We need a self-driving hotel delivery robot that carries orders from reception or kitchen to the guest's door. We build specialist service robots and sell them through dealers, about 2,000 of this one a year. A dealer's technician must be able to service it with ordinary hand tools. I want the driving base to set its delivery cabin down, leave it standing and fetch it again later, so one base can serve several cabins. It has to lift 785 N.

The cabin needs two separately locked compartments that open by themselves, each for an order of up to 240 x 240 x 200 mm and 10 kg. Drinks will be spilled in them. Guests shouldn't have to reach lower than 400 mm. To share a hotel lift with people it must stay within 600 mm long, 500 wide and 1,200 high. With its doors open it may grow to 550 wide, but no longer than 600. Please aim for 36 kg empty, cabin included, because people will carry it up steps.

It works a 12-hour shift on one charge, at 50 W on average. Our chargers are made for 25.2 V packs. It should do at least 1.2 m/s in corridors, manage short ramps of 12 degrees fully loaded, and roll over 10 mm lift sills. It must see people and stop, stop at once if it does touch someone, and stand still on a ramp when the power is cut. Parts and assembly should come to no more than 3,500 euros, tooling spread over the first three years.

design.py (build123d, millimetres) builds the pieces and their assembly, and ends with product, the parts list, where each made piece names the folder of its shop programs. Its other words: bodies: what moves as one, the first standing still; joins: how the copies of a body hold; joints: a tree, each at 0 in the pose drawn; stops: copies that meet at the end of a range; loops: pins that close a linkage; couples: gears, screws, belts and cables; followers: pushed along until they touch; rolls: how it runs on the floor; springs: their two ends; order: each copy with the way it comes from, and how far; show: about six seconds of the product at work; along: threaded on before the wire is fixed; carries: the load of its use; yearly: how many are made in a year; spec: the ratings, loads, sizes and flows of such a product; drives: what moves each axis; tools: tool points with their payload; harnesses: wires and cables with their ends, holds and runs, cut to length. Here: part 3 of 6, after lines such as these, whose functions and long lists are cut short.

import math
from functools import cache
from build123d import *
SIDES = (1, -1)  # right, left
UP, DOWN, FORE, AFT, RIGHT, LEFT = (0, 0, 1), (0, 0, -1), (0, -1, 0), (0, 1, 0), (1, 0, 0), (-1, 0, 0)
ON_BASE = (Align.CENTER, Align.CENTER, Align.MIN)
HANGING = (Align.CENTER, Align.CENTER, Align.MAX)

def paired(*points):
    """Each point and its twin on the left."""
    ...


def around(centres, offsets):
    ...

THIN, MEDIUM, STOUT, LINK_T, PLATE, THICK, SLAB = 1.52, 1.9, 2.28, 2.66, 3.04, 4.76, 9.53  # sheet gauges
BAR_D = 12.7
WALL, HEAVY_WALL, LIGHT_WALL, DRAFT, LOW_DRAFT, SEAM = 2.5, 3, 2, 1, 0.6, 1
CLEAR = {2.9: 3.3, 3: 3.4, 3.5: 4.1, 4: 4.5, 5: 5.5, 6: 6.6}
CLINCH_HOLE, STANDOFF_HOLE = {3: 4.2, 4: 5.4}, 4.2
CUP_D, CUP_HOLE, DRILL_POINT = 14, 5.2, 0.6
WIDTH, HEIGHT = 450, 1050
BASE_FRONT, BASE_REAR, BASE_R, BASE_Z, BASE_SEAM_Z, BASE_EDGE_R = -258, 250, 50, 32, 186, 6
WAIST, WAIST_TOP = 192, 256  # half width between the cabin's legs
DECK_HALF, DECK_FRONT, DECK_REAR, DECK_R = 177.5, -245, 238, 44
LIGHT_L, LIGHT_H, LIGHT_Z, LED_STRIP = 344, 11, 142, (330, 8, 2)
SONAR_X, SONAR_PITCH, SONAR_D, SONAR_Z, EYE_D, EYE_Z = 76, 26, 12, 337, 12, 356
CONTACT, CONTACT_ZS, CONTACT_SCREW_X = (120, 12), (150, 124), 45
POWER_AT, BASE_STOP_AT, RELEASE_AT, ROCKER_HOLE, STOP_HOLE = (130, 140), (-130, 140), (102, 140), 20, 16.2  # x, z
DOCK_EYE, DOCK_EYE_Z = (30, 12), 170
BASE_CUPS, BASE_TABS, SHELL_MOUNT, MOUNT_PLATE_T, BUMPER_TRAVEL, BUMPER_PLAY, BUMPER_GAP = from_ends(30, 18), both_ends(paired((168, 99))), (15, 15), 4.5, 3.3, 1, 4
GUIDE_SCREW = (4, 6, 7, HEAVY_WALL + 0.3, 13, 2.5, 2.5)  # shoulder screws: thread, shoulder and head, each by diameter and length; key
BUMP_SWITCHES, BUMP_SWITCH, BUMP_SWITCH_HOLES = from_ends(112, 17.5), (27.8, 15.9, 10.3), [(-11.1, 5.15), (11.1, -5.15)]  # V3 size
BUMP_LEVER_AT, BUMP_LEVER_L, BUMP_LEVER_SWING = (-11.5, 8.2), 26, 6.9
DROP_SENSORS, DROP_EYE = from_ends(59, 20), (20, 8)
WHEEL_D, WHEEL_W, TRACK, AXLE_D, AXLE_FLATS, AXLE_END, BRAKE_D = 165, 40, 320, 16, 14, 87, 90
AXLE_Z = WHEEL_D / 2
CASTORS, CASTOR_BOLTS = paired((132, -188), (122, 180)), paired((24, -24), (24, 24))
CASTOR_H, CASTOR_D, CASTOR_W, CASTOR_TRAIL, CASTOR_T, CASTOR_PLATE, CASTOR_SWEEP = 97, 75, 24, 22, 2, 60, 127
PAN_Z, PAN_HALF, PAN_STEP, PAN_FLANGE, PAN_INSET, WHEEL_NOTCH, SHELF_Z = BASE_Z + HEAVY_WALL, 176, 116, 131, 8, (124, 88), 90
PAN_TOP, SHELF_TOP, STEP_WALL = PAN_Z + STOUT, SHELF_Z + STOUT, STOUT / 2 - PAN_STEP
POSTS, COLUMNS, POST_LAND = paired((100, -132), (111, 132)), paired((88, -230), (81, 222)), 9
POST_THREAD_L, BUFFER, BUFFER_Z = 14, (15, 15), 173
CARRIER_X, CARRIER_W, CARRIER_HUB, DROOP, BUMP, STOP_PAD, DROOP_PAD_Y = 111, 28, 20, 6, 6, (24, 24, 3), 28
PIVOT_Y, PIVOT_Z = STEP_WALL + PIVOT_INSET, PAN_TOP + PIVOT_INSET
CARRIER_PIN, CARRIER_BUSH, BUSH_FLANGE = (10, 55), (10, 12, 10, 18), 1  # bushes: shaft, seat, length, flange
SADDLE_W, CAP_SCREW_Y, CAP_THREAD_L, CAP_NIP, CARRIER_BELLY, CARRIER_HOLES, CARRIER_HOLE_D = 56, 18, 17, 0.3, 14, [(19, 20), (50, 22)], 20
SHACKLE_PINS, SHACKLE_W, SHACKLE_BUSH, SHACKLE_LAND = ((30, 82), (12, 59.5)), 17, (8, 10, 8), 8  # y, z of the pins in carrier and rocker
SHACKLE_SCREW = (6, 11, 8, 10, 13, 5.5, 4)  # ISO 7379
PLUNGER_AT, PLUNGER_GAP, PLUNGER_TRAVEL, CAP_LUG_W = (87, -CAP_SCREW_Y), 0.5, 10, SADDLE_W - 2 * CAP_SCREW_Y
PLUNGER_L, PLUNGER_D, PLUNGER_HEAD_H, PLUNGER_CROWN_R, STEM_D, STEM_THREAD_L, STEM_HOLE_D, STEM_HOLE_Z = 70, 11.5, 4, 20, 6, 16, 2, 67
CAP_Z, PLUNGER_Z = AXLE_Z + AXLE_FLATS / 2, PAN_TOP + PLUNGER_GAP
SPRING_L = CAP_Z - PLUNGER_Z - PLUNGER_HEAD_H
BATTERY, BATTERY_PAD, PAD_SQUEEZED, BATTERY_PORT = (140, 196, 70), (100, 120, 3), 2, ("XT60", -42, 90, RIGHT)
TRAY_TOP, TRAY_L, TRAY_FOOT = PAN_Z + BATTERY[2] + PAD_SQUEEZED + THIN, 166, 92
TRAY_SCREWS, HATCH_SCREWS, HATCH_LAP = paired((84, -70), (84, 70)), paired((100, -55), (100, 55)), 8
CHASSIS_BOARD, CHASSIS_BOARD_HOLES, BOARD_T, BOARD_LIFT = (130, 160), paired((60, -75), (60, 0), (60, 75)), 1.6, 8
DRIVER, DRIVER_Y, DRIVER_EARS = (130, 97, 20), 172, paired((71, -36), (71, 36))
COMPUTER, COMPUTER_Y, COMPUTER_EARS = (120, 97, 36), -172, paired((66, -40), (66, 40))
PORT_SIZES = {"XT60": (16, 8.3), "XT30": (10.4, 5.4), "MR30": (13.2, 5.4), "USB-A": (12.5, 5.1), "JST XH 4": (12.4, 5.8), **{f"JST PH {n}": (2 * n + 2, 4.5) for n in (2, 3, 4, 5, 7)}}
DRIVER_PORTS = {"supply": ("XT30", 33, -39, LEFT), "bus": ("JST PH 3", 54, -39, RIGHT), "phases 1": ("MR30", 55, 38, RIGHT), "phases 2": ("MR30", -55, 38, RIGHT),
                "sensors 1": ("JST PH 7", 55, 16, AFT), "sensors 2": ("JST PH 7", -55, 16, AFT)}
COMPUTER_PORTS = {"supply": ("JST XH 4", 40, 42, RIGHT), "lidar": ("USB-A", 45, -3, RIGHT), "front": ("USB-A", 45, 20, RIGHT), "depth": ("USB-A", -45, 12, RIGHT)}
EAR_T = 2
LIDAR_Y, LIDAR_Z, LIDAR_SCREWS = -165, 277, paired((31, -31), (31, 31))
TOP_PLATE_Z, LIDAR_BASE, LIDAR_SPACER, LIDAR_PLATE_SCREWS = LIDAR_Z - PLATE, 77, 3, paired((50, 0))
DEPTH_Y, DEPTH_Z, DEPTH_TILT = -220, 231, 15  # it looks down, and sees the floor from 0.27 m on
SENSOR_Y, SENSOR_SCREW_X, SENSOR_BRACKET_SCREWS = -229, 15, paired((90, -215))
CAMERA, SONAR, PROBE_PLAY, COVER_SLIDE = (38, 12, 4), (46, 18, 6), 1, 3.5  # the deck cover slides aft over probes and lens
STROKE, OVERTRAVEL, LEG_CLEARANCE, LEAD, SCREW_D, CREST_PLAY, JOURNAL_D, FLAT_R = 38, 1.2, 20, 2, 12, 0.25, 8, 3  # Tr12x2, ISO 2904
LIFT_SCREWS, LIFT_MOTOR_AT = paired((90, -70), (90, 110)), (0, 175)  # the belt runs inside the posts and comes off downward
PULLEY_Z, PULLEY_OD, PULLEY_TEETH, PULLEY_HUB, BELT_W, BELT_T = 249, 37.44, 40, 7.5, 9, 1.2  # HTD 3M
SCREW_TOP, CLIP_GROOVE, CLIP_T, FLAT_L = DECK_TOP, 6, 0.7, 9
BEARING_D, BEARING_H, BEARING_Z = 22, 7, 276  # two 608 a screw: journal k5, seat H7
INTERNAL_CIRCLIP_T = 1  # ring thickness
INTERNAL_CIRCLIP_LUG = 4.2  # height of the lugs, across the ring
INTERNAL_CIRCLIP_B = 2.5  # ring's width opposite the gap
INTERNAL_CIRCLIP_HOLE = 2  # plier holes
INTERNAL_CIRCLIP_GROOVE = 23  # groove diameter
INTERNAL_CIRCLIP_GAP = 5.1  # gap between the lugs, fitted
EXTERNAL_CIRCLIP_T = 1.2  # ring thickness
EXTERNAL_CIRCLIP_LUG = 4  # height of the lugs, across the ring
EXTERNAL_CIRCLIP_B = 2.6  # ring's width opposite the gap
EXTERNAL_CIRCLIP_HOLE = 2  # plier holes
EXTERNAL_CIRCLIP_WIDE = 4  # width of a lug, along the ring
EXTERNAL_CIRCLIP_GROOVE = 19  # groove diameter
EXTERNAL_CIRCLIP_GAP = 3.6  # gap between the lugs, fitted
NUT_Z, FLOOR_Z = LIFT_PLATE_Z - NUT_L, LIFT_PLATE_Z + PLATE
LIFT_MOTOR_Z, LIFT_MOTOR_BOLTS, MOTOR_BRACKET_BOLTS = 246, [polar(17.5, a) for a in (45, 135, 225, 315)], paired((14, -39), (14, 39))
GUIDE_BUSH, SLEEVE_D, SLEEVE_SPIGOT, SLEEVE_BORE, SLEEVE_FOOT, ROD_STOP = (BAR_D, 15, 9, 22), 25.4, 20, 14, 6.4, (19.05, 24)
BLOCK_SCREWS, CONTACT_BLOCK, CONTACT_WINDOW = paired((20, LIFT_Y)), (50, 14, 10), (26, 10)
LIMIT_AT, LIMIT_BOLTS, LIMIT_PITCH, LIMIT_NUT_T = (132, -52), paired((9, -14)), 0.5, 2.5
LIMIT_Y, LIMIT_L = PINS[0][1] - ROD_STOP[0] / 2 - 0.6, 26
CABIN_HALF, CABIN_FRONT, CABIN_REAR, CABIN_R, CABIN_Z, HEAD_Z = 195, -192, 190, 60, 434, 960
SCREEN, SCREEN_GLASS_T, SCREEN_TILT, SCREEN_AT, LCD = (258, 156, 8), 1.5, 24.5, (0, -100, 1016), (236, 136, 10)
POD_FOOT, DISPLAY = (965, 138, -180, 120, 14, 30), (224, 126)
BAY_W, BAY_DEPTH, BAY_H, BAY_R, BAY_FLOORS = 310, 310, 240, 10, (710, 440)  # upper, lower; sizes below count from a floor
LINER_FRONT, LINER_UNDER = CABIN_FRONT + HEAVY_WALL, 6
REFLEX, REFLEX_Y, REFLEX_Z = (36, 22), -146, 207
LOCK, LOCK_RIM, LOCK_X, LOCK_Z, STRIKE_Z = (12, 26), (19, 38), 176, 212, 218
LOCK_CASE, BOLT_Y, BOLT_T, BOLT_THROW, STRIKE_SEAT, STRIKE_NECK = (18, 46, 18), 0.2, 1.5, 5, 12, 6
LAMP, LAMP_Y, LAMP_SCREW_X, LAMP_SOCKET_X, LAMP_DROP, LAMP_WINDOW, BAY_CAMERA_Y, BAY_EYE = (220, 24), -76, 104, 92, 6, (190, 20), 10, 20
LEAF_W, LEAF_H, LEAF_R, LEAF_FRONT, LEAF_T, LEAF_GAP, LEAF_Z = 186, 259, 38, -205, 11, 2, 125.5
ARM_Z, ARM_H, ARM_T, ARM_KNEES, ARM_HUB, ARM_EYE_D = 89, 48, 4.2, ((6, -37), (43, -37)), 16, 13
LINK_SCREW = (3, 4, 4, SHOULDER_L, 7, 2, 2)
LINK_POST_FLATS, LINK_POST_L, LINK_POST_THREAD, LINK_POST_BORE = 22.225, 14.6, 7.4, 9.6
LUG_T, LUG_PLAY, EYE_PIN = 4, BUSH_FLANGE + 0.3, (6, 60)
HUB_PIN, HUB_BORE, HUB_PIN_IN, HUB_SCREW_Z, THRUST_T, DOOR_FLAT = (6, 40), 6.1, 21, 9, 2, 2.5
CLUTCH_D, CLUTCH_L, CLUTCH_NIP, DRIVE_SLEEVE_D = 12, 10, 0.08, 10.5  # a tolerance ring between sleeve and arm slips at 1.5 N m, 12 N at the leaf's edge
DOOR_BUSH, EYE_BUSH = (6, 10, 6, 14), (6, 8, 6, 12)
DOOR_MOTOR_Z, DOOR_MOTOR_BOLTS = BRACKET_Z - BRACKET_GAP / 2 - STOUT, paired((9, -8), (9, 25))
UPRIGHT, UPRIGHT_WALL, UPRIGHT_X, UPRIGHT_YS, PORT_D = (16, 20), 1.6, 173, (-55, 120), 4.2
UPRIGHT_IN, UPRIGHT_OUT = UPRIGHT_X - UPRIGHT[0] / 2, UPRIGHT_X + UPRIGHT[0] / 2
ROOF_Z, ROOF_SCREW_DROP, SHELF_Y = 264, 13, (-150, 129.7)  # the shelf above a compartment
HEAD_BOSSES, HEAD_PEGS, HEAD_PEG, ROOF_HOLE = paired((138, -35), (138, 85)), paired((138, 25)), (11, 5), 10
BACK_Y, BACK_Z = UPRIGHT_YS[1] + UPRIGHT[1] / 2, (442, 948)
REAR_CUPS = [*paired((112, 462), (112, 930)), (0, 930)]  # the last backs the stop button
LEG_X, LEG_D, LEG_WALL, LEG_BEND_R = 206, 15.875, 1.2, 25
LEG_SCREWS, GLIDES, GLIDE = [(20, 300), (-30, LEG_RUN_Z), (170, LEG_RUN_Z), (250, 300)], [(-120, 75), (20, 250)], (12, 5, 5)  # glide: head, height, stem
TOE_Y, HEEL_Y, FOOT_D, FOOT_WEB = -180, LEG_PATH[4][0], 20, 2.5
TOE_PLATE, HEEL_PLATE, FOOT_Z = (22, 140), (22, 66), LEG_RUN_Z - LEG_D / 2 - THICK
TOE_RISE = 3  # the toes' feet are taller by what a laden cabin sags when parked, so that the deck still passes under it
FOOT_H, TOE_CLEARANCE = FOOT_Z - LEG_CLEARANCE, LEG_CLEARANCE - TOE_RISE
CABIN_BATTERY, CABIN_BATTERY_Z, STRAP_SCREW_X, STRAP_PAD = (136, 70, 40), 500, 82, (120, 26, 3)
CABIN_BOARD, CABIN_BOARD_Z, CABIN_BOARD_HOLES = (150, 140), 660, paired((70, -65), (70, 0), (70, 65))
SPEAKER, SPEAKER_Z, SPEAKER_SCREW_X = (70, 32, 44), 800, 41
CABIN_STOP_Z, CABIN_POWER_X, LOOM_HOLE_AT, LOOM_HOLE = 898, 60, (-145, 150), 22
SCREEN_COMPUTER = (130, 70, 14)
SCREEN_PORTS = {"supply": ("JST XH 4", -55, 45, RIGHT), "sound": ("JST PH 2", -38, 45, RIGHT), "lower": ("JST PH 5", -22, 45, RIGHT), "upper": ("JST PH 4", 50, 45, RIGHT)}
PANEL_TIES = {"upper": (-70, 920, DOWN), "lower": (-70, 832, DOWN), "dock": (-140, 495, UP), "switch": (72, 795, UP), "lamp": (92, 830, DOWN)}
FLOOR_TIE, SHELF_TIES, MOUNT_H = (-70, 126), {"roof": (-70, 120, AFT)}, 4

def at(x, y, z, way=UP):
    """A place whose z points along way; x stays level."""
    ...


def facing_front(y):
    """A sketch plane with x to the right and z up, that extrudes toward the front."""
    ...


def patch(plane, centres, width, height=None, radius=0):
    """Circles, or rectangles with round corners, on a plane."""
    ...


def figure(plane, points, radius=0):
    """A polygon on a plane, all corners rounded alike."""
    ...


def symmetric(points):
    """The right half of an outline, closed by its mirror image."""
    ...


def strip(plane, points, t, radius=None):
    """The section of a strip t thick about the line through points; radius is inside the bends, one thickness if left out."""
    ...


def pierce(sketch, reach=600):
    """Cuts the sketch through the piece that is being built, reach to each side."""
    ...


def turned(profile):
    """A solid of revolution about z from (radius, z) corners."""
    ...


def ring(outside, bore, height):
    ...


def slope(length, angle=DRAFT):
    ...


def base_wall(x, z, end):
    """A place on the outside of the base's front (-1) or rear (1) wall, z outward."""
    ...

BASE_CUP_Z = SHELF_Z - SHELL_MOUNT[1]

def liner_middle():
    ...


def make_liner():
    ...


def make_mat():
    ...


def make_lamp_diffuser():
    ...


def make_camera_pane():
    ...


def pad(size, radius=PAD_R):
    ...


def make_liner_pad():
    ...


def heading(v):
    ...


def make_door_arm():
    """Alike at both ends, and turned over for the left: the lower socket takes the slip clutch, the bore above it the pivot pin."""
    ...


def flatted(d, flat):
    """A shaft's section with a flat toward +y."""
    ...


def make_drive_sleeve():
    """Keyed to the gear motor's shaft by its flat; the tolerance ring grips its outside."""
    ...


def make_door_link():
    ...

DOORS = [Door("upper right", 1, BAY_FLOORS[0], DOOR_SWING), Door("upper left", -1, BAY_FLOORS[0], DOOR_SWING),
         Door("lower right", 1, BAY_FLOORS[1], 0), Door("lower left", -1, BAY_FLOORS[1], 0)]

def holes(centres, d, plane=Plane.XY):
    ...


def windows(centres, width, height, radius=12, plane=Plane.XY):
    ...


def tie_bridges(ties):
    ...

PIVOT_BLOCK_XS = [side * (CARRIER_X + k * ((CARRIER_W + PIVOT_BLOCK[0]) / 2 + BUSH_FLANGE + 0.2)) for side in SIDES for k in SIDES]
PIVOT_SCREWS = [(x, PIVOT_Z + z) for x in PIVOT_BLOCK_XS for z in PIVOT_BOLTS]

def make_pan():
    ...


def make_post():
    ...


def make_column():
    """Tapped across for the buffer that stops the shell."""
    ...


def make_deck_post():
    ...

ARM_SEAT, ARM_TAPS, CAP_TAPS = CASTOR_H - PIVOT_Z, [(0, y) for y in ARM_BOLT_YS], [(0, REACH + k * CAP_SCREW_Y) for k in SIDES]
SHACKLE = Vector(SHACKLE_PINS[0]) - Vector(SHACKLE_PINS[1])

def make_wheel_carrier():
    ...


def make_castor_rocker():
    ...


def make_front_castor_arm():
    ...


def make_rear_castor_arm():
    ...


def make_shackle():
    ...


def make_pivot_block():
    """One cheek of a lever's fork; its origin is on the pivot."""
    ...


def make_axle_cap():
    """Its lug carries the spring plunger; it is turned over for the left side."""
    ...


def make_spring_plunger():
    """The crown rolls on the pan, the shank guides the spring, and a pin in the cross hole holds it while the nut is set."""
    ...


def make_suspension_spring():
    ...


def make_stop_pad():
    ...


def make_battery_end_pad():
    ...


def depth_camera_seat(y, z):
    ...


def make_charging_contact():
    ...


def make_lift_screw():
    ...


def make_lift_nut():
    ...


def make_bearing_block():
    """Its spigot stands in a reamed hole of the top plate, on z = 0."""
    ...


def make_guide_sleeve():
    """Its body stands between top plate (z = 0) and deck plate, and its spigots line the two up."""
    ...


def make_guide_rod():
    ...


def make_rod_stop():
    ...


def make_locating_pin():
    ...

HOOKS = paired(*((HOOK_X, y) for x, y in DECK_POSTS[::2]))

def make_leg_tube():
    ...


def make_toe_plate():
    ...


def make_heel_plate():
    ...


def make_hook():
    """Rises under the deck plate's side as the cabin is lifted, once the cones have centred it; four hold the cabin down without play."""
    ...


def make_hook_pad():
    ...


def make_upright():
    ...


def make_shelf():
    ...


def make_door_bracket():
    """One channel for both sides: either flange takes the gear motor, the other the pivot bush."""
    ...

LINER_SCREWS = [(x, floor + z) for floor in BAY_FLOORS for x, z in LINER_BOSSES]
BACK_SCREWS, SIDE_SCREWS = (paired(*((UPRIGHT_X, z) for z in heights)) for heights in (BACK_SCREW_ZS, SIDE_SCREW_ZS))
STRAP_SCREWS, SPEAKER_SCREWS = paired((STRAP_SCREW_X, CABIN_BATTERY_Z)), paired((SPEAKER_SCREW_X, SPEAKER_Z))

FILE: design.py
CABIN_BOARD_SCREWS = around([(0, CABIN_BOARD_Z)], CABIN_BOARD_HOLES)


def make_back_panel():
    """Lies flat here: its y is the robot's height. Its tongue leans on the upper shelf when the stop button is struck."""
    tongue = [(44, BACK_Z[1]), (44, BAY_FLOORS[0] + ROOF_Z + 2)]
    with BuildPart() as panel:
        extrude(figure(Plane.XY, symmetric([(UPRIGHT_OUT, z) for z in BACK_Z] + tongue), 4), amount=THIN)
        windows(paired((124, 662)), 76, 214)
        windows(paired((95, 880)), 110, 66)
        windows([(0, CABIN_BOARD_Z)], 116, 140)
        holes(BACK_SCREWS + SIDE_SCREWS + LINER_SCREWS, CLEAR[4])
        holes([(0, floor + liner_middle()) for floor in BAY_FLOORS], CLEAR[5])
        holes(REAR_CUPS + STRAP_SCREWS + SPEAKER_SCREWS, CLINCH_HOLE[4])
        holes(CABIN_BOARD_SCREWS, STANDOFF_HOLE)
        tie_bridges(PANEL_TIES.values())
    return panel.part


def make_battery_strap():
    leg, tab, top = CABIN_BATTERY[0] / 2 + 1.5, CABIN_BATTERY[1] / 2 + 1.5, CABIN_BATTERY[2] + PAD_SQUEEZED + THIN / 2
    with BuildPart() as strap:
        extrude(strip(Plane.XZ, symmetric([(STRAP_SCREW_X + 8, THIN / 2), (leg, THIN / 2), (leg, top)]), THIN), amount=15, both=True)
        extrude(strip(Plane.YZ, symmetric([(tab, top - 22), (tab, top)]), THIN), amount=20, both=True)
        holes(paired((STRAP_SCREW_X, 0)), CLEAR[5])
    return strap.part


def make_strap_pad():
    return pad(STRAP_PAD)


def make_link_post():
    """Hexagon bar: M5 for the shelf's stud at z = 0, M3 for the link's shoulder screw at the other end."""
    with BuildPart() as post:
        add(hexagon_nut(3, LINK_POST_FLATS, LINK_POST_L))
        add(turned([(0, 0), (2.5, 0), (2.5, LINK_POST_THREAD), (2.1, LINK_POST_THREAD), (2.1, LINK_POST_BORE), (0, LINK_POST_BORE + DRILL_POINT * 2.1)]), mode=Mode.SUBTRACT)
    return post.part


def bare_board(size, mounting):
    with BuildPart() as board:
        extrude(patch(Plane.XY, [(0, 0)], *size), amount=BOARD_T)
        holes(mounting, 3.2)
    return board.part


def make_chassis_board():
    return bare_board(CHASSIS_BOARD, CHASSIS_BOARD_HOLES)


def make_cabin_board():
    return bare_board(CABIN_BOARD, CABIN_BOARD_HOLES)


def make_lamp_board():
    return bare_board(LAMP, paired((LAMP_SCREW_X, 0)))


# ---------------------------------------------------------------- bought parts

HEADS = {"ISO7380": {3: (5.7, 1.65, 2), 4: (7.6, 2.2, 2.5), 5: (9.5, 2.75, 3), 6: (10.5, 3.3, 4)}, "TAPPING": {2.9: (5.5, 2.4), 3.5: (6.6, 2.9)},
         "CLINCH": {3: (6.3, 1.5), 4: (7.9, 2)}}


@cache
def button_screw(d, length):
    head, height, key = HEADS["ISO7380"][d]
    with BuildPart() as screw:
        add(turned([(0, -length), (d / 2, -length), (d / 2, 0), (head / 2, 0), (head / 2, 0.15 * height), (0.42 * head, 0.5 * height), (0.25 * head, height), (0, height)]))
        with BuildSketch(Plane.XY.offset(height)):
            RegularPolygon(key / 2, 6, major_radius=False)
        extrude(amount=-0.6 * height, mode=Mode.SUBTRACT)
    return screw.part


@cache
def tapping_screw(d, length):
    head, height = HEADS["TAPPING"][d]
    with BuildPart() as screw:
        add(turned([(0, -length), (0.1 * d, -length), (d / 2, 0.8 * d - length), (d / 2, 0), (head / 2, 0), (head / 2, 0.58 * height), (0.34 * head, height), (0, height)]))
        for size in ((0.5 * head, 0.8), (0.8, 0.5 * head)):
            extrude(patch(Plane.XY.offset(height), [(0, 0)], *size), amount=-1.5, mode=Mode.SUBTRACT)
    return screw.part


def socket_head(profile, key):
    with BuildPart() as screw:
        add(turned(profile))
        with BuildSketch(Plane.XY.offset(profile[-1][1])):
            RegularPolygon(key / 2, 6, major_radius=False)
        extrude(amount=-0.6 * key, mode=Mode.SUBTRACT)
    return screw.part


@cache
def sunk_screw(d, length):
    return socket_head([(0, -length), (d / 2, -length), (d / 2, -0.62 * d), (1.12 * d, 0), (0, 0)], HEADS["ISO7380"][d][2])


def make_cap_screw():
    return socket_head([(0, -20), (3, -20), (3, 0), (5, 0), (5, 6), (0, 6)], 5)


def make_set_screw(d, length):
    return socket_head([(0, -length), (0.38 * d, -length), (d / 2, 0.6 - length), (d / 2, 0), (0, 0)], d / 2)


def make_shoulder_screw(d, length, shoulder, shoulder_l, head, head_h, key):
    top = shoulder_l + head_h
    return socket_head([(0, -length), (d / 2, -length), (d / 2, 0), (shoulder / 2, 0), (shoulder / 2, shoulder_l), (head / 2, shoulder_l), (head / 2, top), (0, top)], key)


@cache
def clinch_nut(d):
    (body, height), shank = HEADS["CLINCH"][d], CLINCH_HOLE[d] / 2
    return turned([(d / 2, -0.9), (shank, -0.9), (shank, 0), (body / 2, 0), (body / 2, height), (d / 2, height)])


def make_dowel(d, length):
    return turned([(0, 0), (d / 2 - 0.4, 0), (d / 2, 0.8), (d / 2, length - 0.8), (d / 2 - 0.4, length), (0, length)])


def make_stud(d, length):
    return turned([(0, 0), (d / 2, 0), (d / 2, length), (0, length)])


def make_buffer(d, height):
    return turned([(0, -10), (2, -10), (2, 0), (d / 2, 0), (d / 2, height), (0, height)])


def make_flanged_bush(shaft, seat, length, flange):
    bore, end = shaft / 2 + 0.03, BUSH_FLANGE - length
    return turned([(bore, end), (seat / 2 - 0.3, end), (seat / 2, end + 0.6), (seat / 2, 0), (flange / 2, 0), (flange / 2, BUSH_FLANGE), (bore, BUSH_FLANGE)])


def hexagon_nut(d, flats, length):
    with BuildPart() as nut:
        with BuildSketch():
            RegularPolygon(flats / 2, 6, major_radius=False)
            Circle(d / 2, mode=Mode.SUBTRACT)
        extrude(amount=length)
    return nut.part


def make_internal_circlip_ring():
    outer = INTERNAL_CIRCLIP_GROOVE / 2  # it presses on the groove's floor
    reach, across = outer - INTERNAL_CIRCLIP_LUG + INTERNAL_CIRCLIP_HOLE, INTERNAL_CIRCLIP_GAP / 2 + INTERNAL_CIRCLIP_HOLE  # a plier hole from the middle of the ring, and of the gap
    turn = math.asin(across / reach)
    with BuildPart() as ring:
        with BuildSketch() as flat:
            Circle(outer + INTERNAL_CIRCLIP_B)
            with Locations((0, -0.2 * INTERNAL_CIRCLIP_B)):
                Circle(outer - 0.8 * INTERNAL_CIRCLIP_B, mode=Mode.SUBTRACT)  # off centre: the ring thins towards its lugs
            with Locations(Location((0, 0, 0), (0, 0, math.degrees(turn)))):
                with Locations((-INTERNAL_CIRCLIP_GAP / 4, -outer)):
                    Rectangle(2 * INTERNAL_CIRCLIP_HOLE + INTERNAL_CIRCLIP_GAP / 2, 2 * INTERNAL_CIRCLIP_LUG)
            mirror(about=Plane.YZ)
            Circle(outer, mode=Mode.INTERSECT)
            Rectangle(INTERNAL_CIRCLIP_GAP, 2 * outer, align=(Align.CENTER, Align.MAX), mode=Mode.SUBTRACT)
            fillet(flat.vertices(), 0.2 * INTERNAL_CIRCLIP_B)
            with Locations(*[(side * across, -reach * math.cos(turn)) for side in (-1, 1)]):
                Circle(INTERNAL_CIRCLIP_HOLE / 2, mode=Mode.SUBTRACT)  # for the pliers
        extrude(amount=INTERNAL_CIRCLIP_T)
    return ring.part


def make_external_circlip_ring():
    inner = EXTERNAL_CIRCLIP_GROOVE / 2  # it sits on the groove's floor
    across = EXTERNAL_CIRCLIP_GAP / 2 + EXTERNAL_CIRCLIP_WIDE / 2  # from the middle to a plier hole
    with BuildPart() as ring:
        with BuildSketch() as flat:
            with Locations((0, 0.2 * EXTERNAL_CIRCLIP_B)):
                Circle(inner + 0.8 * EXTERNAL_CIRCLIP_B)  # off centre: the ring thins towards its lugs
            with Locations((-across, -0.6 * inner), (across, -0.6 * inner)):
                Rectangle(EXTERNAL_CIRCLIP_WIDE, inner + EXTERNAL_CIRCLIP_LUG, align=(Align.CENTER, Align.MAX))
            Circle(inner + EXTERNAL_CIRCLIP_LUG, mode=Mode.INTERSECT)
            Circle(inner, mode=Mode.SUBTRACT)
            Rectangle(EXTERNAL_CIRCLIP_GAP, inner + 2 * EXTERNAL_CIRCLIP_LUG, align=(Align.CENTER, Align.MAX), mode=Mode.SUBTRACT)
            fillet(flat.vertices(), 0.15 * EXTERNAL_CIRCLIP_B)
            down = math.sqrt((inner + EXTERNAL_CIRCLIP_LUG - EXTERNAL_CIRCLIP_HOLE) ** 2 - across**2)
            with Locations((-across, -down), (across, -down)):
                Circle(EXTERNAL_CIRCLIP_HOLE / 2, mode=Mode.SUBTRACT)  # for the pliers
        extrude(amount=EXTERNAL_CIRCLIP_T)
    return ring.part


def make_castor_plate():
    with BuildPart() as plate:
        extrude(patch(Plane.XY, [(0, 0)], CASTOR_PLATE, CASTOR_PLATE, 5), amount=-CASTOR_T)
        holes(CASTOR_BOLTS, 6.2)
        add(turned([(0, -2), (14.4, -2), (18.4, -5.6), (4, -5.6), (4, -12.2), (5.8, -12.2), (3.6, -14), (0, -14)]))  # ball race and king pin
    return plate.part


def make_castor_fork():
    axle, leg = (CASTOR_TRAIL, CASTOR_D / 2 - CASTOR_H), CASTOR_W / 2 + 3.5
    with BuildPart() as fork:
        extrude(strip(Plane.XZ, symmetric([(leg, -CASTOR_H), (leg, -11)]), CASTOR_T, 3), amount=CASTOR_D, both=True)
        extrude(figure(Plane.YZ, [(-20, 0), (-20, -18), (axle[0] - 2, axle[1] - 10), (axle[0] + 10, axle[1] - 4), (20, -10), (20, 0)], 4), amount=30, both=True, mode=Mode.INTERSECT)
        add(turned([(0, -10), (20, -10), (18.4, -6), (0, -6)]))
        holes([(0, 0)], 8.2)
        extrude(patch(Plane.YZ, [axle], 6), amount=leg, both=True)
        for side in SIDES:
            extrude(patch(Plane.YZ.offset(side * (leg + CASTOR_T / 2)), [axle], 10), amount=side * 2)
    return fork.part


def make_castor_wheel():
    hub, rim = CASTOR_W / 2 + 2.3, CASTOR_D / 2 - 10
    half = [(3.1, hub), (8, hub), (8, 4), (rim, 4), (rim, CASTOR_W / 2), (CASTOR_D / 2, CASTOR_W / 2)]
    with BuildPart() as wheel:
        add(turned(half + [(r, -z) for r, z in reversed(half)]))
        fillet(wheel.edges().filter_by(GeomType.CIRCLE).group_by(SortBy.RADIUS)[-1], 3.2)
    return wheel.part


def make_hub_stator():
    """Axle, brake and stator of the hub motor; z points outward from the wheel's middle."""
    end, seat, r = AXLE_END - TRACK / 2, CARRIER_X - TRACK / 2, AXLE_D / 2
    brake = [(r, seat + CARRIER_W / 2 + 1), (BRAKE_D / 2, seat + CARRIER_W / 2 + 1), (BRAKE_D / 2, -WHEEL_W / 2 - 0.5), (r, -WHEEL_W / 2 - 0.5)]
    with BuildPart() as stator:
        add(turned([(0, end), (r, end), *brake, (r, -14), (58, -14), (58, 14), (r, 14), (r, 17), (0, 17)]))
        windows([(k * (AXLE_FLATS / 2 + 2), seat) for k in SIDES], 4, CARRIER_W + 0.2, 0, Plane.YZ)
    return stator.part


def make_hub_rotor():
    half, bore = WHEEL_W / 2, AXLE_D / 2 + 0.05
    return turned([(bore, -half), (20, -half), (24, -18), (66, -18), (66, 18), (24, 18), (20, half), (0, half), (0, 17.2), (bore, 17.2), (bore, 14.2), (58.5, 14.2), (58.5, -14.2), (bore, -14.2)])


def make_tyre():
    with BuildPart() as tyre:
        Cylinder(WHEEL_D / 2, WHEEL_W)
        fillet(tyre.edges().filter_by(GeomType.CIRCLE), 8)
        holes([(0, 0)], 132)
    return tyre.part


def case(size, ears=(), ear_hole=CLEAR[4], fins=0):
    """A unit's housing standing on z = 0, with mounting ears and cooling fins."""
    with BuildPart() as unit:
        extrude(patch(Plane.XY, [(0, 0)], *size[:2], 4), amount=size[2])
        if ears:
            extrude(patch(Plane.XY, ears, 14, 14, 3), amount=EAR_T)
            holes(ears, ear_hole)
        else:
            fillet(unit.edges().group_by(Axis.Z)[-1], 3)
        if fins:
            pierce(patch(Plane.XZ, [(8 * k, size[2]) for k in range(-fins, fins + 1)], 4, 8))
    return unit.part


def port_mouths(plane, ports):
    """The mouths of a unit's sockets, each round its contact tongue."""
    with BuildSketch(plane) as sketch:
        for kind, x, y, row in ports.values():
            width, height = PORT_SIZES[kind]
            with Locations(Location((x, y), 90 * (row == AFT))):
                Rectangle(width, height)
                Rectangle(width - 2, height - 3, mode=Mode.SUBTRACT)
    return sketch.sketch


def make_chassis_battery():
    with BuildPart() as pack:
        add(case(BATTERY))
        extrude(port_mouths(Plane.XY.offset(BATTERY[2]), {"supply": BATTERY_PORT}), amount=-8, mode=Mode.SUBTRACT)
    return pack.part


def make_wheel_driver():
    with BuildPart() as driver:
        add(case(DRIVER, DRIVER_EARS, fins=2))
        extrude(port_mouths(Plane.XY.offset(DRIVER[2]), DRIVER_PORTS), amount=-6, mode=Mode.SUBTRACT)
    return driver.part


def make_computer():
    with BuildPart() as computer:
        add(case(COMPUTER, COMPUTER_EARS, fins=3))
        extrude(port_mouths(Plane.XY.offset(COMPUTER[2]), COMPUTER_PORTS), amount=-8, mode=Mode.SUBTRACT)
        extrude(patch(Plane.XY.offset(COMPUTER[2]), paired((45, -34)), 10), amount=60, taper=1)  # Wi-Fi and cellular aerials
    return computer.part

def make_speaker():
    with BuildPart() as speaker:
        add(case((SPEAKER[0], SPEAKER[1], SPEAKER[2]), paired((SPEAKER_SCREW_X, 0))))
        extrude(patch(Plane.XY.offset(SPEAKER[2]), [(0, 0)], 60, 24, 11), amount=-4, taper=50, mode=Mode.SUBTRACT)
    return speaker.part


def make_lidar():
    with BuildPart() as lidar:
        extrude(patch(Plane.XY, [(0, 0)], LIDAR_BASE, LIDAR_BASE, 10), amount=15)
        Cylinder(36, 40, align=ON_BASE)
        fillet(lidar.edges().group_by(Axis.Z)[-1], 3)
        extrude(patch(Plane.XY, LIDAR_SCREWS, 3), amount=6, mode=Mode.SUBTRACT)
    return lidar.part


def sensor_module(size, screw_x, eyes, eye_d, eye_l):
    """A camera or ranger with two tapped holes in its back, looking along z."""
    with BuildPart() as module:
        extrude(patch(Plane.XY, [(0, 0)], *size[:2], 2), amount=size[2])
        extrude(patch(Plane.XY.offset(size[2]), eyes, eye_d), amount=eye_l)
        extrude(patch(Plane.XY, paired((screw_x, 0)), 3), amount=min(size[2], 6), mode=Mode.SUBTRACT)
    return module.part


def make_bay_camera():
    with BuildPart() as camera:
        add(bare_board((38, 24), paired((SENSOR_SCREW_X, 0))))
        Cylinder(7, 14, align=ON_BASE)
        extrude(patch(Plane.XY, [(0, -10)], 9, 4), amount=5.8)  # socket
    return camera.part


def make_lift_motor():
    with BuildPart() as motor:
        add(turned([(0, -131), (17, -131), (17, -117), (20.9, -117), (20.9, -50), (21, -50), (21, 0), (12.5, 0), (12.5, 2.5), (4.05, 2.5), (4.05, -8), (0, -8)]))
        extrude(patch(Plane.XY, LIFT_MOTOR_BOLTS, 4), amount=-8, mode=Mode.SUBTRACT)
    return motor.part


def motor_shaft(d, flat, inside, outside, flat_length):
    with BuildPart() as shaft:
        extrude(patch(Plane.XY.offset(-inside), [(0, 0)], d), amount=inside + outside - flat_length)
        extrude(flatted(d, flat), amount=outside)
    return shaft.part


def make_pulley():
    with BuildPart() as pulley:
        with BuildSketch(Plane.XY.offset(PULLEY_HUB + 1.2)):
            Circle(PULLEY_OD / 2)
            with PolarLocations(PULLEY_OD / 2 - 0.3, PULLEY_TEETH):
                Circle(1, mode=Mode.SUBTRACT)
        extrude(amount=10.3)
        with Locations((0, 0, PULLEY_HUB), (0, 0, PULLEY_HUB + 11.5)):
            Cylinder(21, 1.2, align=ON_BASE)
        Cylinder(11, PULLEY_HUB, align=ON_BASE)
        holes([(0, 0)], JOURNAL_D + 0.02)
        extrude(patch(Plane.XZ, [(0, PULLEY_HUB / 2)], 4), amount=-12, mode=Mode.SUBTRACT)
    return pulley.part


def make_belt():  # teeth left out
    corners = [LIFT_SCREWS[1], LIFT_SCREWS[0], LIFT_SCREWS[2], LIFT_MOTOR_AT, LIFT_SCREWS[3]]
    with BuildPart() as belt:
        for radius, mode in ((PULLEY_OD / 2 + BELT_T, Mode.ADD), (PULLEY_OD / 2, Mode.SUBTRACT)):
            with BuildSketch():
                Polygon(*corners, align=None)
                offset(amount=radius)
            extrude(amount=BELT_W, mode=mode)
    return belt.part


def make_limit_switch():
    return turned([(0, 0), (2.5, 0), (2.5, LIMIT_L), (0, LIMIT_L)])


def make_contact_block():
    with BuildPart() as block:
        extrude(patch(Plane.XY, [(0, 0)], *CONTACT_BLOCK[:2], 2), amount=-CONTACT_BLOCK[2])
        with GridLocations(3, 4, 8, 2):
            Cylinder(0.9, PLATE + 1, align=ON_BASE)  # two spring pins a pole, as they stand pressed in
        extrude(patch(Plane.XY, paired((BLOCK_SCREWS[0][0], 0)), 3), amount=-7, mode=Mode.SUBTRACT)
    return block.part


def make_contact_pads():
    with BuildPart() as block:
        extrude(patch(Plane.XY, [(0, 0)], *CONTACT_BLOCK[:2], 2), amount=CONTACT_BLOCK[2])
        extrude(patch(Plane.XY, [(0, 0)], CONTACT_WINDOW[0] - 1, CONTACT_WINDOW[1] - 1, 3), amount=1 - THICK)
        extrude(patch(Plane.XY, paired((BLOCK_SCREWS[0][0], 0)), 3), amount=7, mode=Mode.SUBTRACT)
    return block.part


def make_door_motor():
    with BuildPart() as motor:
        extrude(patch(Plane.XY, [(0, 8.5)], 32, 46, 3), amount=-25)
        extrude(patch(facing_front(31.5), [(0, -12.5)], 24.4), amount=-41)  # motor and encoder
        Cylinder(4.97, 0.8, align=ON_BASE)
        extrude(patch(Plane.XY.offset(-22), [(0, 0)], 6.1), amount=30, mode=Mode.SUBTRACT)
        extrude(patch(Plane.XY, DOOR_MOTOR_BOLTS, 3), amount=-5, mode=Mode.SUBTRACT)
    return motor.part


def panel_sensor(size, wall, radius):
    """Its face fills an opening in a wall; its flange is bonded behind, on z = 0."""
    with BuildPart() as sensor:
        extrude(patch(Plane.XY, [(0, 0)], size[0] - 0.4, size[1] - 0.4, radius), amount=-wall)
        extrude(patch(Plane.XY, [(0, 0)], size[0] + 6, size[1] + 6, radius), amount=4)
    return sensor.part


def make_lock_case():
    """Its face fills the jamb's opening, with the strike's way on z; the solenoid lies below."""
    width, height, depth = LOCK_CASE
    with BuildPart() as lock:
        extrude(patch(Plane.XY, [(0, STRIKE_Z - LOCK_Z)], LOCK[0] - 0.4, LOCK[1] - 0.4, 2), amount=1 - HEAVY_WALL)
        extrude(patch(Plane.XY, [(0, height / 2 - 13)], width, height, 2), amount=depth)
        pierce(patch(Plane.XY, [(0, 0)], 9.6), 8)
        extrude(patch(Plane.XY.offset(BOLT_Y - 0.1), [(0, 8 + BOLT_THROW / 2)], 12.2, 16 + BOLT_THROW), amount=BOLT_T + 0.2, mode=Mode.SUBTRACT)
    return lock.part


def make_lock_bolt():
    """A fork that a spring holds up round the strike's neck."""
    with BuildPart() as bolt:
        extrude(patch(Plane.XY.offset(BOLT_Y), [(0, 8)], 12, 16), amount=BOLT_T)
        holes([(0, 0)], 5)
    return bolt.part


def make_strike():
    return turned([(0, -6), (1.5, -6), (1.5, 0), (2, 0), (2, STRIKE_NECK), (4, STRIKE_NECK), (4, STRIKE_NECK + 0.5), (1.5, STRIKE_NECK + 4), (0, STRIKE_NECK + 4)])


def make_glide():
    head, height, stem = GLIDE
    return turned([(0, -7), (stem / 2 - 0.6, -7), (stem / 2 + 0.4, -2.2), (stem / 2, -1.8), (stem / 2, 0), (head / 2, 0), (head / 2, 1), (head / 2 - 4, height), (0, height)])


def make_roof_plug():
    r = ROOF_HOLE / 2
    return turned([(0, -5), (r - 1, -5), (r + 0.6, -WALL - 0.6), (r, -WALL - 0.1), (r, 0), (r + 1.5, 0), (r + 1, 1.5), (0, 1.5)])


def make_screen_glass():
    with BuildPart() as glass:
        extrude(patch(Plane.XY, [(0, 0)], *SCREEN), amount=SCREEN_GLASS_T)
        extrude(patch(Plane.XY.offset(SCREEN_GLASS_T), [(0, 0)], *DISPLAY), amount=-0.3, mode=Mode.SUBTRACT)
        extrude(patch(Plane.XY, [(0, 0)], *LCD[:2], 3), amount=-LCD[2])
        extrude(patch(Plane.XY, [(0, 20)], *SCREEN_COMPUTER[:2], 4), amount=-LCD[2] - SCREEN_COMPUTER[2])
        extrude(port_mouths(Plane.XY.offset(-LCD[2] - SCREEN_COMPUTER[2]), SCREEN_PORTS), amount=6, mode=Mode.SUBTRACT)
    return glass.part


def make_led_strip():
    with BuildPart() as lamp:
        Box(LED_STRIP[0], LIGHT_H + 3, 1, align=HANGING)
        with GridLocations(16, 0, 20, 1):
            Box(3.5, 2.8, 1, align=ON_BASE)
    return lamp.part


def make_stop_body():
    with BuildPart() as body:
        add(turned([(0, -9.5), (8, -9.5), (8, 0), (10, 0), (10, 4), (9, 5), (6.7, 5), (6.7, 0), (0, 0)]))
    return body.part


def make_stop_head():
    with BuildPart() as head:
        add(turned([(0, 4), (6.6, 4), (6.6, 13), (15, 13), (15, 27), (0, 27)]))
        fillet(head.edges().group_by(Axis.Z)[-1], 7)
    return head.part


STOP_TABS = [(side * 4.4, k * 6.6) for side in SIDES for k in SIDES]


def make_stop_contacts():
    with BuildPart() as contacts:
        extrude(patch(Plane.XY.offset(-9.5), [(0, 0)], 20, 20, 2), amount=-18.5)
        extrude(patch(Plane.XY.offset(-28), STOP_TABS, 2.8, 0.5), amount=-6)
    return contacts.part


def make_power_switch():
    with BuildPart() as body:
        add(turned([(0, -14), (10, -14), (10, -7), (10.5, -HEAVY_WALL - 0.3), (10, -HEAVY_WALL - 0.3), (10, 0), (11.5, 0), (11, 2), (8.5, 2), (8.5, -6), (0, -6)]))
        extrude(patch(Plane.XY.offset(-14), [(0, -3.5), (0, 3.5)], 4.8, 0.8), amount=-8)
        extrude(patch(Plane.YZ, [(0, 0)], 2), amount=9, both=True)
    return body.part


def make_power_rocker():
    with BuildPart() as rocker:
        Sphere(8.3)
        extrude(figure(Plane.YZ, [(-9, -3), (9, -3), (9, 5.5), (0, 3), (-9, 2.5)]), amount=9, both=True, mode=Mode.INTERSECT)
        holes([(0, 0)], 2.1, Plane.YZ)
    return rocker.part


RELEASE_TAB_PITCH, RELEASE_DEPTH, RELEASE_TRAVEL, RELEASE_NUT_T = 8, 33, 2.5, 3


def make_release_body():
    with BuildPart() as body:
        add(turned([(0, -26), (7, -26), (7, -15), (8, -15), (8, 0), (9, 0), (9, 1.2), (8.2, 2), (6.1, 2), (6.1, -3.1), (0, -3.1)]))
        extrude(patch(Plane.XY.offset(-RELEASE_DEPTH), paired((RELEASE_TAB_PITCH / 2, 0)), 0.5, 2.8), amount=7)
    return body.part


def make_release_button():
    return turned([(0, -0.5), (6, -0.5), (6, 2), (5.7, 2.3), (0, 2.3)])


def make_bumper_switch():
    """About its middle: x runs toward the lever's tip, y toward the shell."""
    length, height, thick = BUMP_SWITCH
    with BuildPart() as body:
        extrude(patch(Plane.XY, [(0, 0)], length, height, 1), amount=thick / 2, both=True)
        for k in SIDES:
            extrude(patch(Plane.XY.offset(k * thick / 2), [BUMP_LEVER_AT], 3, 2.4), amount=-k * 2.4)
        pierce(patch(Plane.XY, [BUMP_LEVER_AT], 1.6), thick / 2 - 1)
        holes(BUMP_SWITCH_HOLES, 3.1)
    return body.part


def make_bumper_lever():
    with BuildPart() as blade:
        with Locations(Location(BUMP_LEVER_AT, BUMP_LEVER_SWING)):
            Cylinder(0.7, BUMP_SWITCH[2] - 2.2)
            with Locations((BUMP_LEVER_L / 2, 0.65)):
                Box(BUMP_LEVER_L, 0.5, 4.4)
    return blade.part


def make_tie_mount():
    with BuildPart() as mount:
        Box(8, 4, MOUNT_H, align=ON_BASE)
        windows([(0, 2)], 4.5, 1.6, 0, Plane.XZ)
        Box(13, 13, 1.2, align=ON_BASE)
    return mount.part


def make_foot(height):
    return turned([(1.9, 0), (FOOT_D / 2, 0), (FOOT_D / 2 - 1.5, -height), (4, -height), (4, -FOOT_WEB), (1.9, -FOOT_WEB)])


# ---------------------------------------------------------------- where the copies stand

def level(points, z, way=UP):
    return [at(x, y, z, way) for x, y in points]


def on_wall(points, y, way):
    return [at(x, y, z, way) for x, z in points]


def inward(x, points):
    """Screws put in from the robot's middle, on both sides."""
    return [at(side * x, y, z, (-side, 0, 0)) for side in SIDES for y, z in points]


WHEELS = [at(side * TRACK / 2, 0, AXLE_Z, (side, 0, 0)) for side in SIDES]
LEVERS, PIVOT_BLOCKS = ([Location((x, k * PIVOT_Y, PIVOT_Z), (0, 0, 180 * (k < 0))) for k in SIDES for x in xs] for xs in ((CARRIER_X, -CARRIER_X), PIVOT_BLOCK_XS))
CARRIERS, ROCKERS = LEVERS[:2], LEVERS[2:]
CASTOR_ARMS = [p * Location((0, 0, ARM_SEAT + SLAB / 2), (0, 180 * (x * y > 0), 0)) for p, (x, y) in zip(LEVERS, CASTORS)]
SHACKLE_X, PLUNGERS = CARRIER_X - (CARRIER_W + SHACKLE_SCREW[3]) / 2, paired(PLUNGER_AT)
BUMP_SWITCH_PLACES = [Location((x, y, SHELF_TOP + BUMP_SWITCH[2] / 2), (180 * (y < 0), 180 * (x < 0), 0)) for x, y in BUMP_SWITCHES]
DEPTH_SEAT = depth_camera_seat(DEPTH_Y, DEPTH_Z)
STOP_PADS = [p for side in SIDES for p in (at(side * (CARRIER_X - 1), DROOP_PAD_Y, PAN_TOP), at(side * CARRIER_X, STEP_WALL, PIVOT_Z + STOP_PAD[1], AFT))]
HOOK_PLACES = [Location((x, y, FLOOR_Z), (0, 0, math.copysign(90, -x))) for x, y in HOOKS]
LOCKS = [at(d.side * LOCK_X, LINER_FRONT, d.floor + STRIKE_Z, AFT) for d in DOORS]
STRIKES = [d.leaf * at(d.side * LOCK_X, STRIKE_SEAT, STRIKE_Z - LEAF_Z, AFT) for d in DOORS]
PULLEYS = [*LIFT_SCREWS, LIFT_MOTOR_AT]
CHASSIS_BOARD_Z, CABIN_BOARD_Y = TRAY_TOP - THIN + BOARD_LIFT, BACK_Y + BOARD_LIFT
CONTACTS = [base_wall(0, z, 1) for z in CONTACT_ZS]
CONTACT_STUDS = [p * at(side * CONTACT_SCREW_X, 0, PLATE, DOWN) for p in CONTACTS for side in SIDES]
TERMINALS = [p * Pos(0, 0, PLATE + HEAVY_WALL + 3.2) for p in CONTACT_STUDS[1::2]]
TOES, HEELS = ([Location((side * LEG_X, y, FOOT_Z), (0, 0, 180 * (y > 0))) for side in SIDES] for y in (TOE_Y, HEEL_Y))
UNIT_SCREWS, LIDAR_FEET = around([(0, DRIVER_Y)], DRIVER_EARS) + around([(0, COMPUTER_Y)], COMPUTER_EARS), around([(0, LIDAR_Y)], LIDAR_SCREWS)
POWER_SWITCHES, LIGHT_BAR = [base_wall(*POWER_AT, 1), at(CABIN_POWER_X, CABIN_REAR, CABIN_STOP_Z, AFT)], base_wall(0, LIGHT_Z, -1)
STOP_BUTTONS = [(base_wall(*BASE_STOP_AT, 1), HEAVY_WALL), (at(0, CABIN_REAR, CABIN_STOP_Z, AFT), WALL)]
RELEASES = [(base_wall(*RELEASE_AT, 1), HEAVY_WALL), (at(-CABIN_POWER_X, CABIN_REAR, CABIN_STOP_Z, AFT), WALL)]
DOCK_CAMERA = base_wall(0, DOCK_EYE_Z, 1) * at(0, 0, -HEAVY_WALL, DOWN)
ROOFS = [floor + ROOF_Z for floor in BAY_FLOORS]
MOUTHS = [Pos(0, LINER_FRONT, floor) for floor in BAY_FLOORS]
LINER_FLOORS = [mouth * Pos(0, 0, -LINER_UNDER) * Rot(LOW_DRAFT, 0, 0) for mouth in MOUTHS]
LINER_ROOFS = [mouth * Pos(0, 0, BAY_H + WALL) * Rot(-LOW_DRAFT, 0, 0) for mouth in MOUTHS]
REFLEXES = [Pos(d.side * (BAY_W / 2 + WALL), LINER_FRONT, d.floor) * Rot(0, 0, d.side * LOW_DRAFT) * at(0, REFLEX_Y - LINER_FRONT, REFLEX_Z, (d.side, 0, 0)) for d in DOORS]
DOOR_LEAD_Z, LOOM_ZS = DOOR_MOTOR_Z - 12.5, dict(zip(BAY_FLOORS, (770, 630)))
SHELL_LOOM_Z = 159
SHELL_INSET = HEAVY_WALL + slope(BASE_SEAM_Z - SHELL_LOOM_Z)
TIE_MOUNTS = [  # what each is stuck to, where, which way it faces, and the way of the loom over it
    *((f"Upright-{first + (d.side < 0)}", (d.side * UPRIGHT_OUT, UPRIGHT_YS[first > 1], z), (d.side, 0, 0), AFT)
      for d in DOORS for first, z in ((1, d.floor + DOOR_LEAD_Z), (1, d.floor + LOCK_Z), (3, LOOM_ZS[d.floor]))),
    *(("Pan-1", (side * 82, -176, SHELF_TOP), UP, AFT) for side in SIDES), *(("Wheel driver-1", (side * 32, 170, SHELF_TOP + DRIVER[2]), UP, AFT) for side in SIDES),
    ("Base front shell-1", (SHELL_INSET - WIDTH / 2, -120, SHELL_LOOM_Z), (1, 0, slope(1)), (-slope(1), 0, 1)),
    ("Base rear shell-1", (SHELL_INSET - WAIST, 185, SHELL_LOOM_Z), (1, 0, slope(1)), AFT),
    *(("Base rear shell-1", (x, BASE_REAR - SHELL_INSET, SHELL_LOOM_Z), (0, -1, slope(1)), RIGHT) for x in (-116, -30, 116)),
    ("Rear shell-1", (PANEL_TIES["switch"][0], CABIN_REAR - WALL, 835), FORE, UP)]

if __name__ == "__main__":
    castor_plate, castor_fork, castor_wheel = make_castor_plate(), make_castor_fork(), make_castor_wheel()
    post, column, deck_post = make_post(), make_column(), make_deck_post()
    carrier, axle_cap, stator, rotor, tyre = make_wheel_carrier(), make_axle_cap(), make_hub_stator(), make_hub_rotor(), make_tyre()
    rocker, stop_pad, pivot_block, carrier_pin = make_castor_rocker(), make_stop_pad(), make_pivot_block(), make_dowel(*CARRIER_PIN)
    front_arm, rear_arm, shackle, shackle_bush = make_front_castor_arm(), make_rear_castor_arm(), make_shackle(), ring(SHACKLE_BUSH[1], SHACKLE_BUSH[0] + 0.06, SHACKLE_BUSH[2])
    plunger, spring, plunger_nut = make_spring_plunger(), make_suspension_spring(), hexagon_nut(STEM_D, 10, 7)
    shell_mount, mount_plate = make_buffer(SHELL_MOUNT[0], SHELL_MOUNT[1] - MOUNT_PLATE_T), ring(SHELL_MOUNT[0], 4, MOUNT_PLATE_T)  # its rubber shears in one plane
    bumper_switch, bumper_lever, drop_sensor, end_pad = make_bumper_switch(), make_bumper_lever(), panel_sensor(DROP_EYE, STOUT, 3), make_battery_end_pad()
    release_body, release_button, release_nut = make_release_body(), make_release_button(), hexagon_nut(16, 18, RELEASE_NUT_T)
    guide_bush, carrier_bush, door_bush, eye_bush = (make_flanged_bush(*size) for size in (GUIDE_BUSH, CARRIER_BUSH, DOOR_BUSH, EYE_BUSH))
    set_screw, cap_screw = make_set_screw(4, 8), make_cap_screw()
    shoulder_screw, shackle_screw, guide_screw = (make_shoulder_screw(*size) for size in (LINK_SCREW, SHACKLE_SCREW, GUIDE_SCREW))
    standoff, roof_standoff, lidar_spacer = ring(STANDOFF_HOLE, 3, BOARD_LIFT), ring(STANDOFF_HOLE, 3, LAMP_DROP), ring(6, 3.2, LIDAR_SPACER)
    link_stud, contact_stud, buffer, toe_plate, heel_plate, glide = make_stud(5, 8), make_stud(4, 16), make_buffer(*BUFFER), make_toe_plate(), make_heel_plate(), make_glide()
    lift_screw, lift_nut, block, pulley, pin = make_lift_screw(), make_lift_nut(), make_bearing_block(), make_pulley(), make_locating_pin()
    inner_ring, outer_ring, clip = ring(12.5, JOURNAL_D, BEARING_H), ring(BEARING_D, 12.6, BEARING_H), ring(12, CLIP_GROOVE, CLIP_T)
    sleeve, rod, rod_stop, bore_clip, sleeve_clip = make_guide_sleeve(), make_guide_rod(), make_rod_stop(), make_internal_circlip_ring(), make_external_circlip_ring()
    camera, camera_pane, roof_plug = make_bay_camera(), make_camera_pane(), make_roof_plug()
    sonar = sensor_module(SONAR, SENSOR_SCREW_X, paired((SONAR_PITCH / 2, 0)), SONAR_D - PROBE_PLAY, SENSOR_Y - DECK_FRONT - SONAR[2] - 0.4)
    limit_switch, contact, power_switch, power_rocker = make_limit_switch(), make_charging_contact(), make_power_switch(), make_power_rocker()
    sensor_nut, contact_nut, lock_nut = hexagon_nut(5, 8, LIMIT_NUT_T), hexagon_nut(4, 7, 3.2), hexagon_nut(4, 7, 5)
    stop_body, stop_head, stop_nut, stop_contacts = make_stop_body(), make_stop_head(), ring(20, 16, 4), make_stop_contacts()
    leg, leg_insert, hook, upright, shelf = make_leg_tube(), ring(LEG_D - 2 * LEG_WALL - 0.2, 6, 16), make_hook(), make_upright(), make_shelf()
    toe_foot, foot = make_foot(FOOT_H + TOE_RISE), make_foot(FOOT_H)
    bracket, door_motor, door_shaft, link, link_post = make_door_bracket(), make_door_motor(), motor_shaft(6, DOOR_FLAT, 21.9, 14, 11), make_door_link(), make_link_post()
    arm, hub_screw, thrust_washer = make_door_arm(), make_set_screw(4, 5), ring(ARM_HUB, 6.4, THRUST_T)
    drive_sleeve, tolerance_ring = make_drive_sleeve(), ring(CLUTCH_D + CLUTCH_NIP, DRIVE_SLEEVE_D - CLUTCH_NIP, CLUTCH_L)
    hub_pin, eye_pin, lock_case, lock_bolt, strike = make_dowel(*HUB_PIN), make_dowel(*EYE_PIN), make_lock_case(), make_lock_bolt(), make_strike()
    panel_insert, head_insert = turned([(1.5, 0), (2, 0), (2, -8), (1.5, -8)]), turned([(2, 0), (2.5, 0), (2.5, -8), (2, -8)])
    liner, mat, diffuser, liner_pad, lamp = make_liner(), make_mat(), make_lamp_diffuser(), make_liner_pad(), make_lamp_board()
    tie_mount, hook_pad, reflex = make_tie_mount(), make_hook_pad(), panel_sensor(REFLEX, WALL, 3)
    assembly = Compound(children=[
        Location() * make_pan(),  # Pan-1
        *[p * castor_plate for p in level(CASTORS, CASTOR_H)],  # Castor plate
        *[p * castor_fork for p in level(CASTORS, CASTOR_H)],  # Castor fork
        *[at(x, y + CASTOR_TRAIL, CASTOR_D / 2, RIGHT) * castor_wheel for x, y in CASTORS],  # Castor wheel
        *[p * clinch_nut(4) for p in level(BASE_CUPS, SHELF_TOP) + level(BASE_TABS + HATCH_SCREWS, PAN_TOP) + level(TRAY_SCREWS, PAN_Z, DOWN) + level(UNIT_SCREWS, SHELF_Z, DOWN)],  # Pan nut
        *[p * button_screw(5, 10) for p in level(around(CASTORS, CASTOR_BOLTS), CASTOR_H - CASTOR_T, DOWN)],  # Castor screw
        *[p * post for p in level(POSTS, SHELF_TOP)],  # Post
        *[p * column for p in level(COLUMNS, SHELF_TOP)],  # Column
        *[at(x, y, BUFFER_Z, AFT if y > 0 else FORE) * Pos(0, 0, BAR_D / 2) * buffer for x, y in COLUMNS],  # Shell buffer
        *[p * button_screw(6, 12) for p in level(POSTS + COLUMNS, SHELF_Z, DOWN)],  # Pan screw
        *[p * carrier for p in CARRIERS],  # Wheel carrier
        *[p * rocker for p in ROCKERS],  # Castor rocker
        *[p * front_arm for p in CASTOR_ARMS[:2]],  # Front castor arm
        *[p * rear_arm for p in CASTOR_ARMS[2:]],  # Rear castor arm
        *[p * Pos(x, y, ARM_SEAT + SLAB) * cap_screw for p in LEVERS for x, y in ARM_TAPS],  # Castor arm screw
        *[at(side * SHACKLE_X, *SHACKLE_PINS[1], RIGHT) * Rot(0, 0, heading(SHACKLE)) * shackle for side in SIDES],  # Shackle
        *[p * shackle_bush for p in inward(SHACKLE_X + SHACKLE_BUSH[2] / 2, SHACKLE_PINS)],  # Shackle bush
        *[p * shackle_screw for p in inward(CARRIER_X - CARRIER_W / 2, SHACKLE_PINS)],  # Shackle screw
        *[p * at(k * CARRIER_W / 2, 0, 0, (k, 0, 0)) * carrier_bush for p in LEVERS for k in SIDES],  # Carrier bush
        *[p * at(-CARRIER_PIN[1] / 2, 0, 0, RIGHT) * carrier_pin for p in LEVERS],  # Carrier pin
        *[p * pivot_block for p in PIVOT_BLOCKS],  # Pivot block
        *[p * at(0, CARRIER_PIN[0] / 2 + 8, 0, AFT) * set_screw for p in PIVOT_BLOCKS],  # Carrier pin screw
        *[p * button_screw(5, 12) for p in on_wall(PIVOT_SCREWS, STEP_WALL - STOUT, FORE) + on_wall(PIVOT_SCREWS, STOUT - STEP_WALL, AFT)],  # Pivot block screw
        *[Location((side * CARRIER_X, 0, CAP_Z + THICK / 2), (0, 180 * (side < 0), 0)) * axle_cap for side in SIDES],  # Axle cap
        *[Pos(side * CARRIER_X, k * CAP_SCREW_Y, CAP_Z + THICK) * button_screw(6, 20) for side in SIDES for k in SIDES],  # Cap screw
        *[p * plunger for p in level(PLUNGERS, PLUNGER_Z)],  # Spring plunger
        *[p * spring for p in level(PLUNGERS, CAP_Z - SPRING_L)],  # Suspension spring
        *[p * plunger_nut for p in level(PLUNGERS, CAP_Z + THICK)],  # Plunger nut
        *[p * stator for p in WHEELS],  # Hub motor stator
        *[p * rotor for p in WHEELS],  # Hub motor rotor
        *[p * tyre for p in WHEELS],  # Tyre
        *[p * stop_pad for p in STOP_PADS],  # Stop pad
        *[p * shell_mount for p in level(BASE_CUPS, SHELF_Z, DOWN)],  # Shell mount
        *[p * mount_plate for p in level(BASE_CUPS, BASE_CUP_Z)],  # Shell mount plate
        *[p * bumper_switch for p in BUMP_SWITCH_PLACES],  # Bumper switch
        *[p * bumper_lever for p in BUMP_SWITCH_PLACES],  # Bumper switch lever
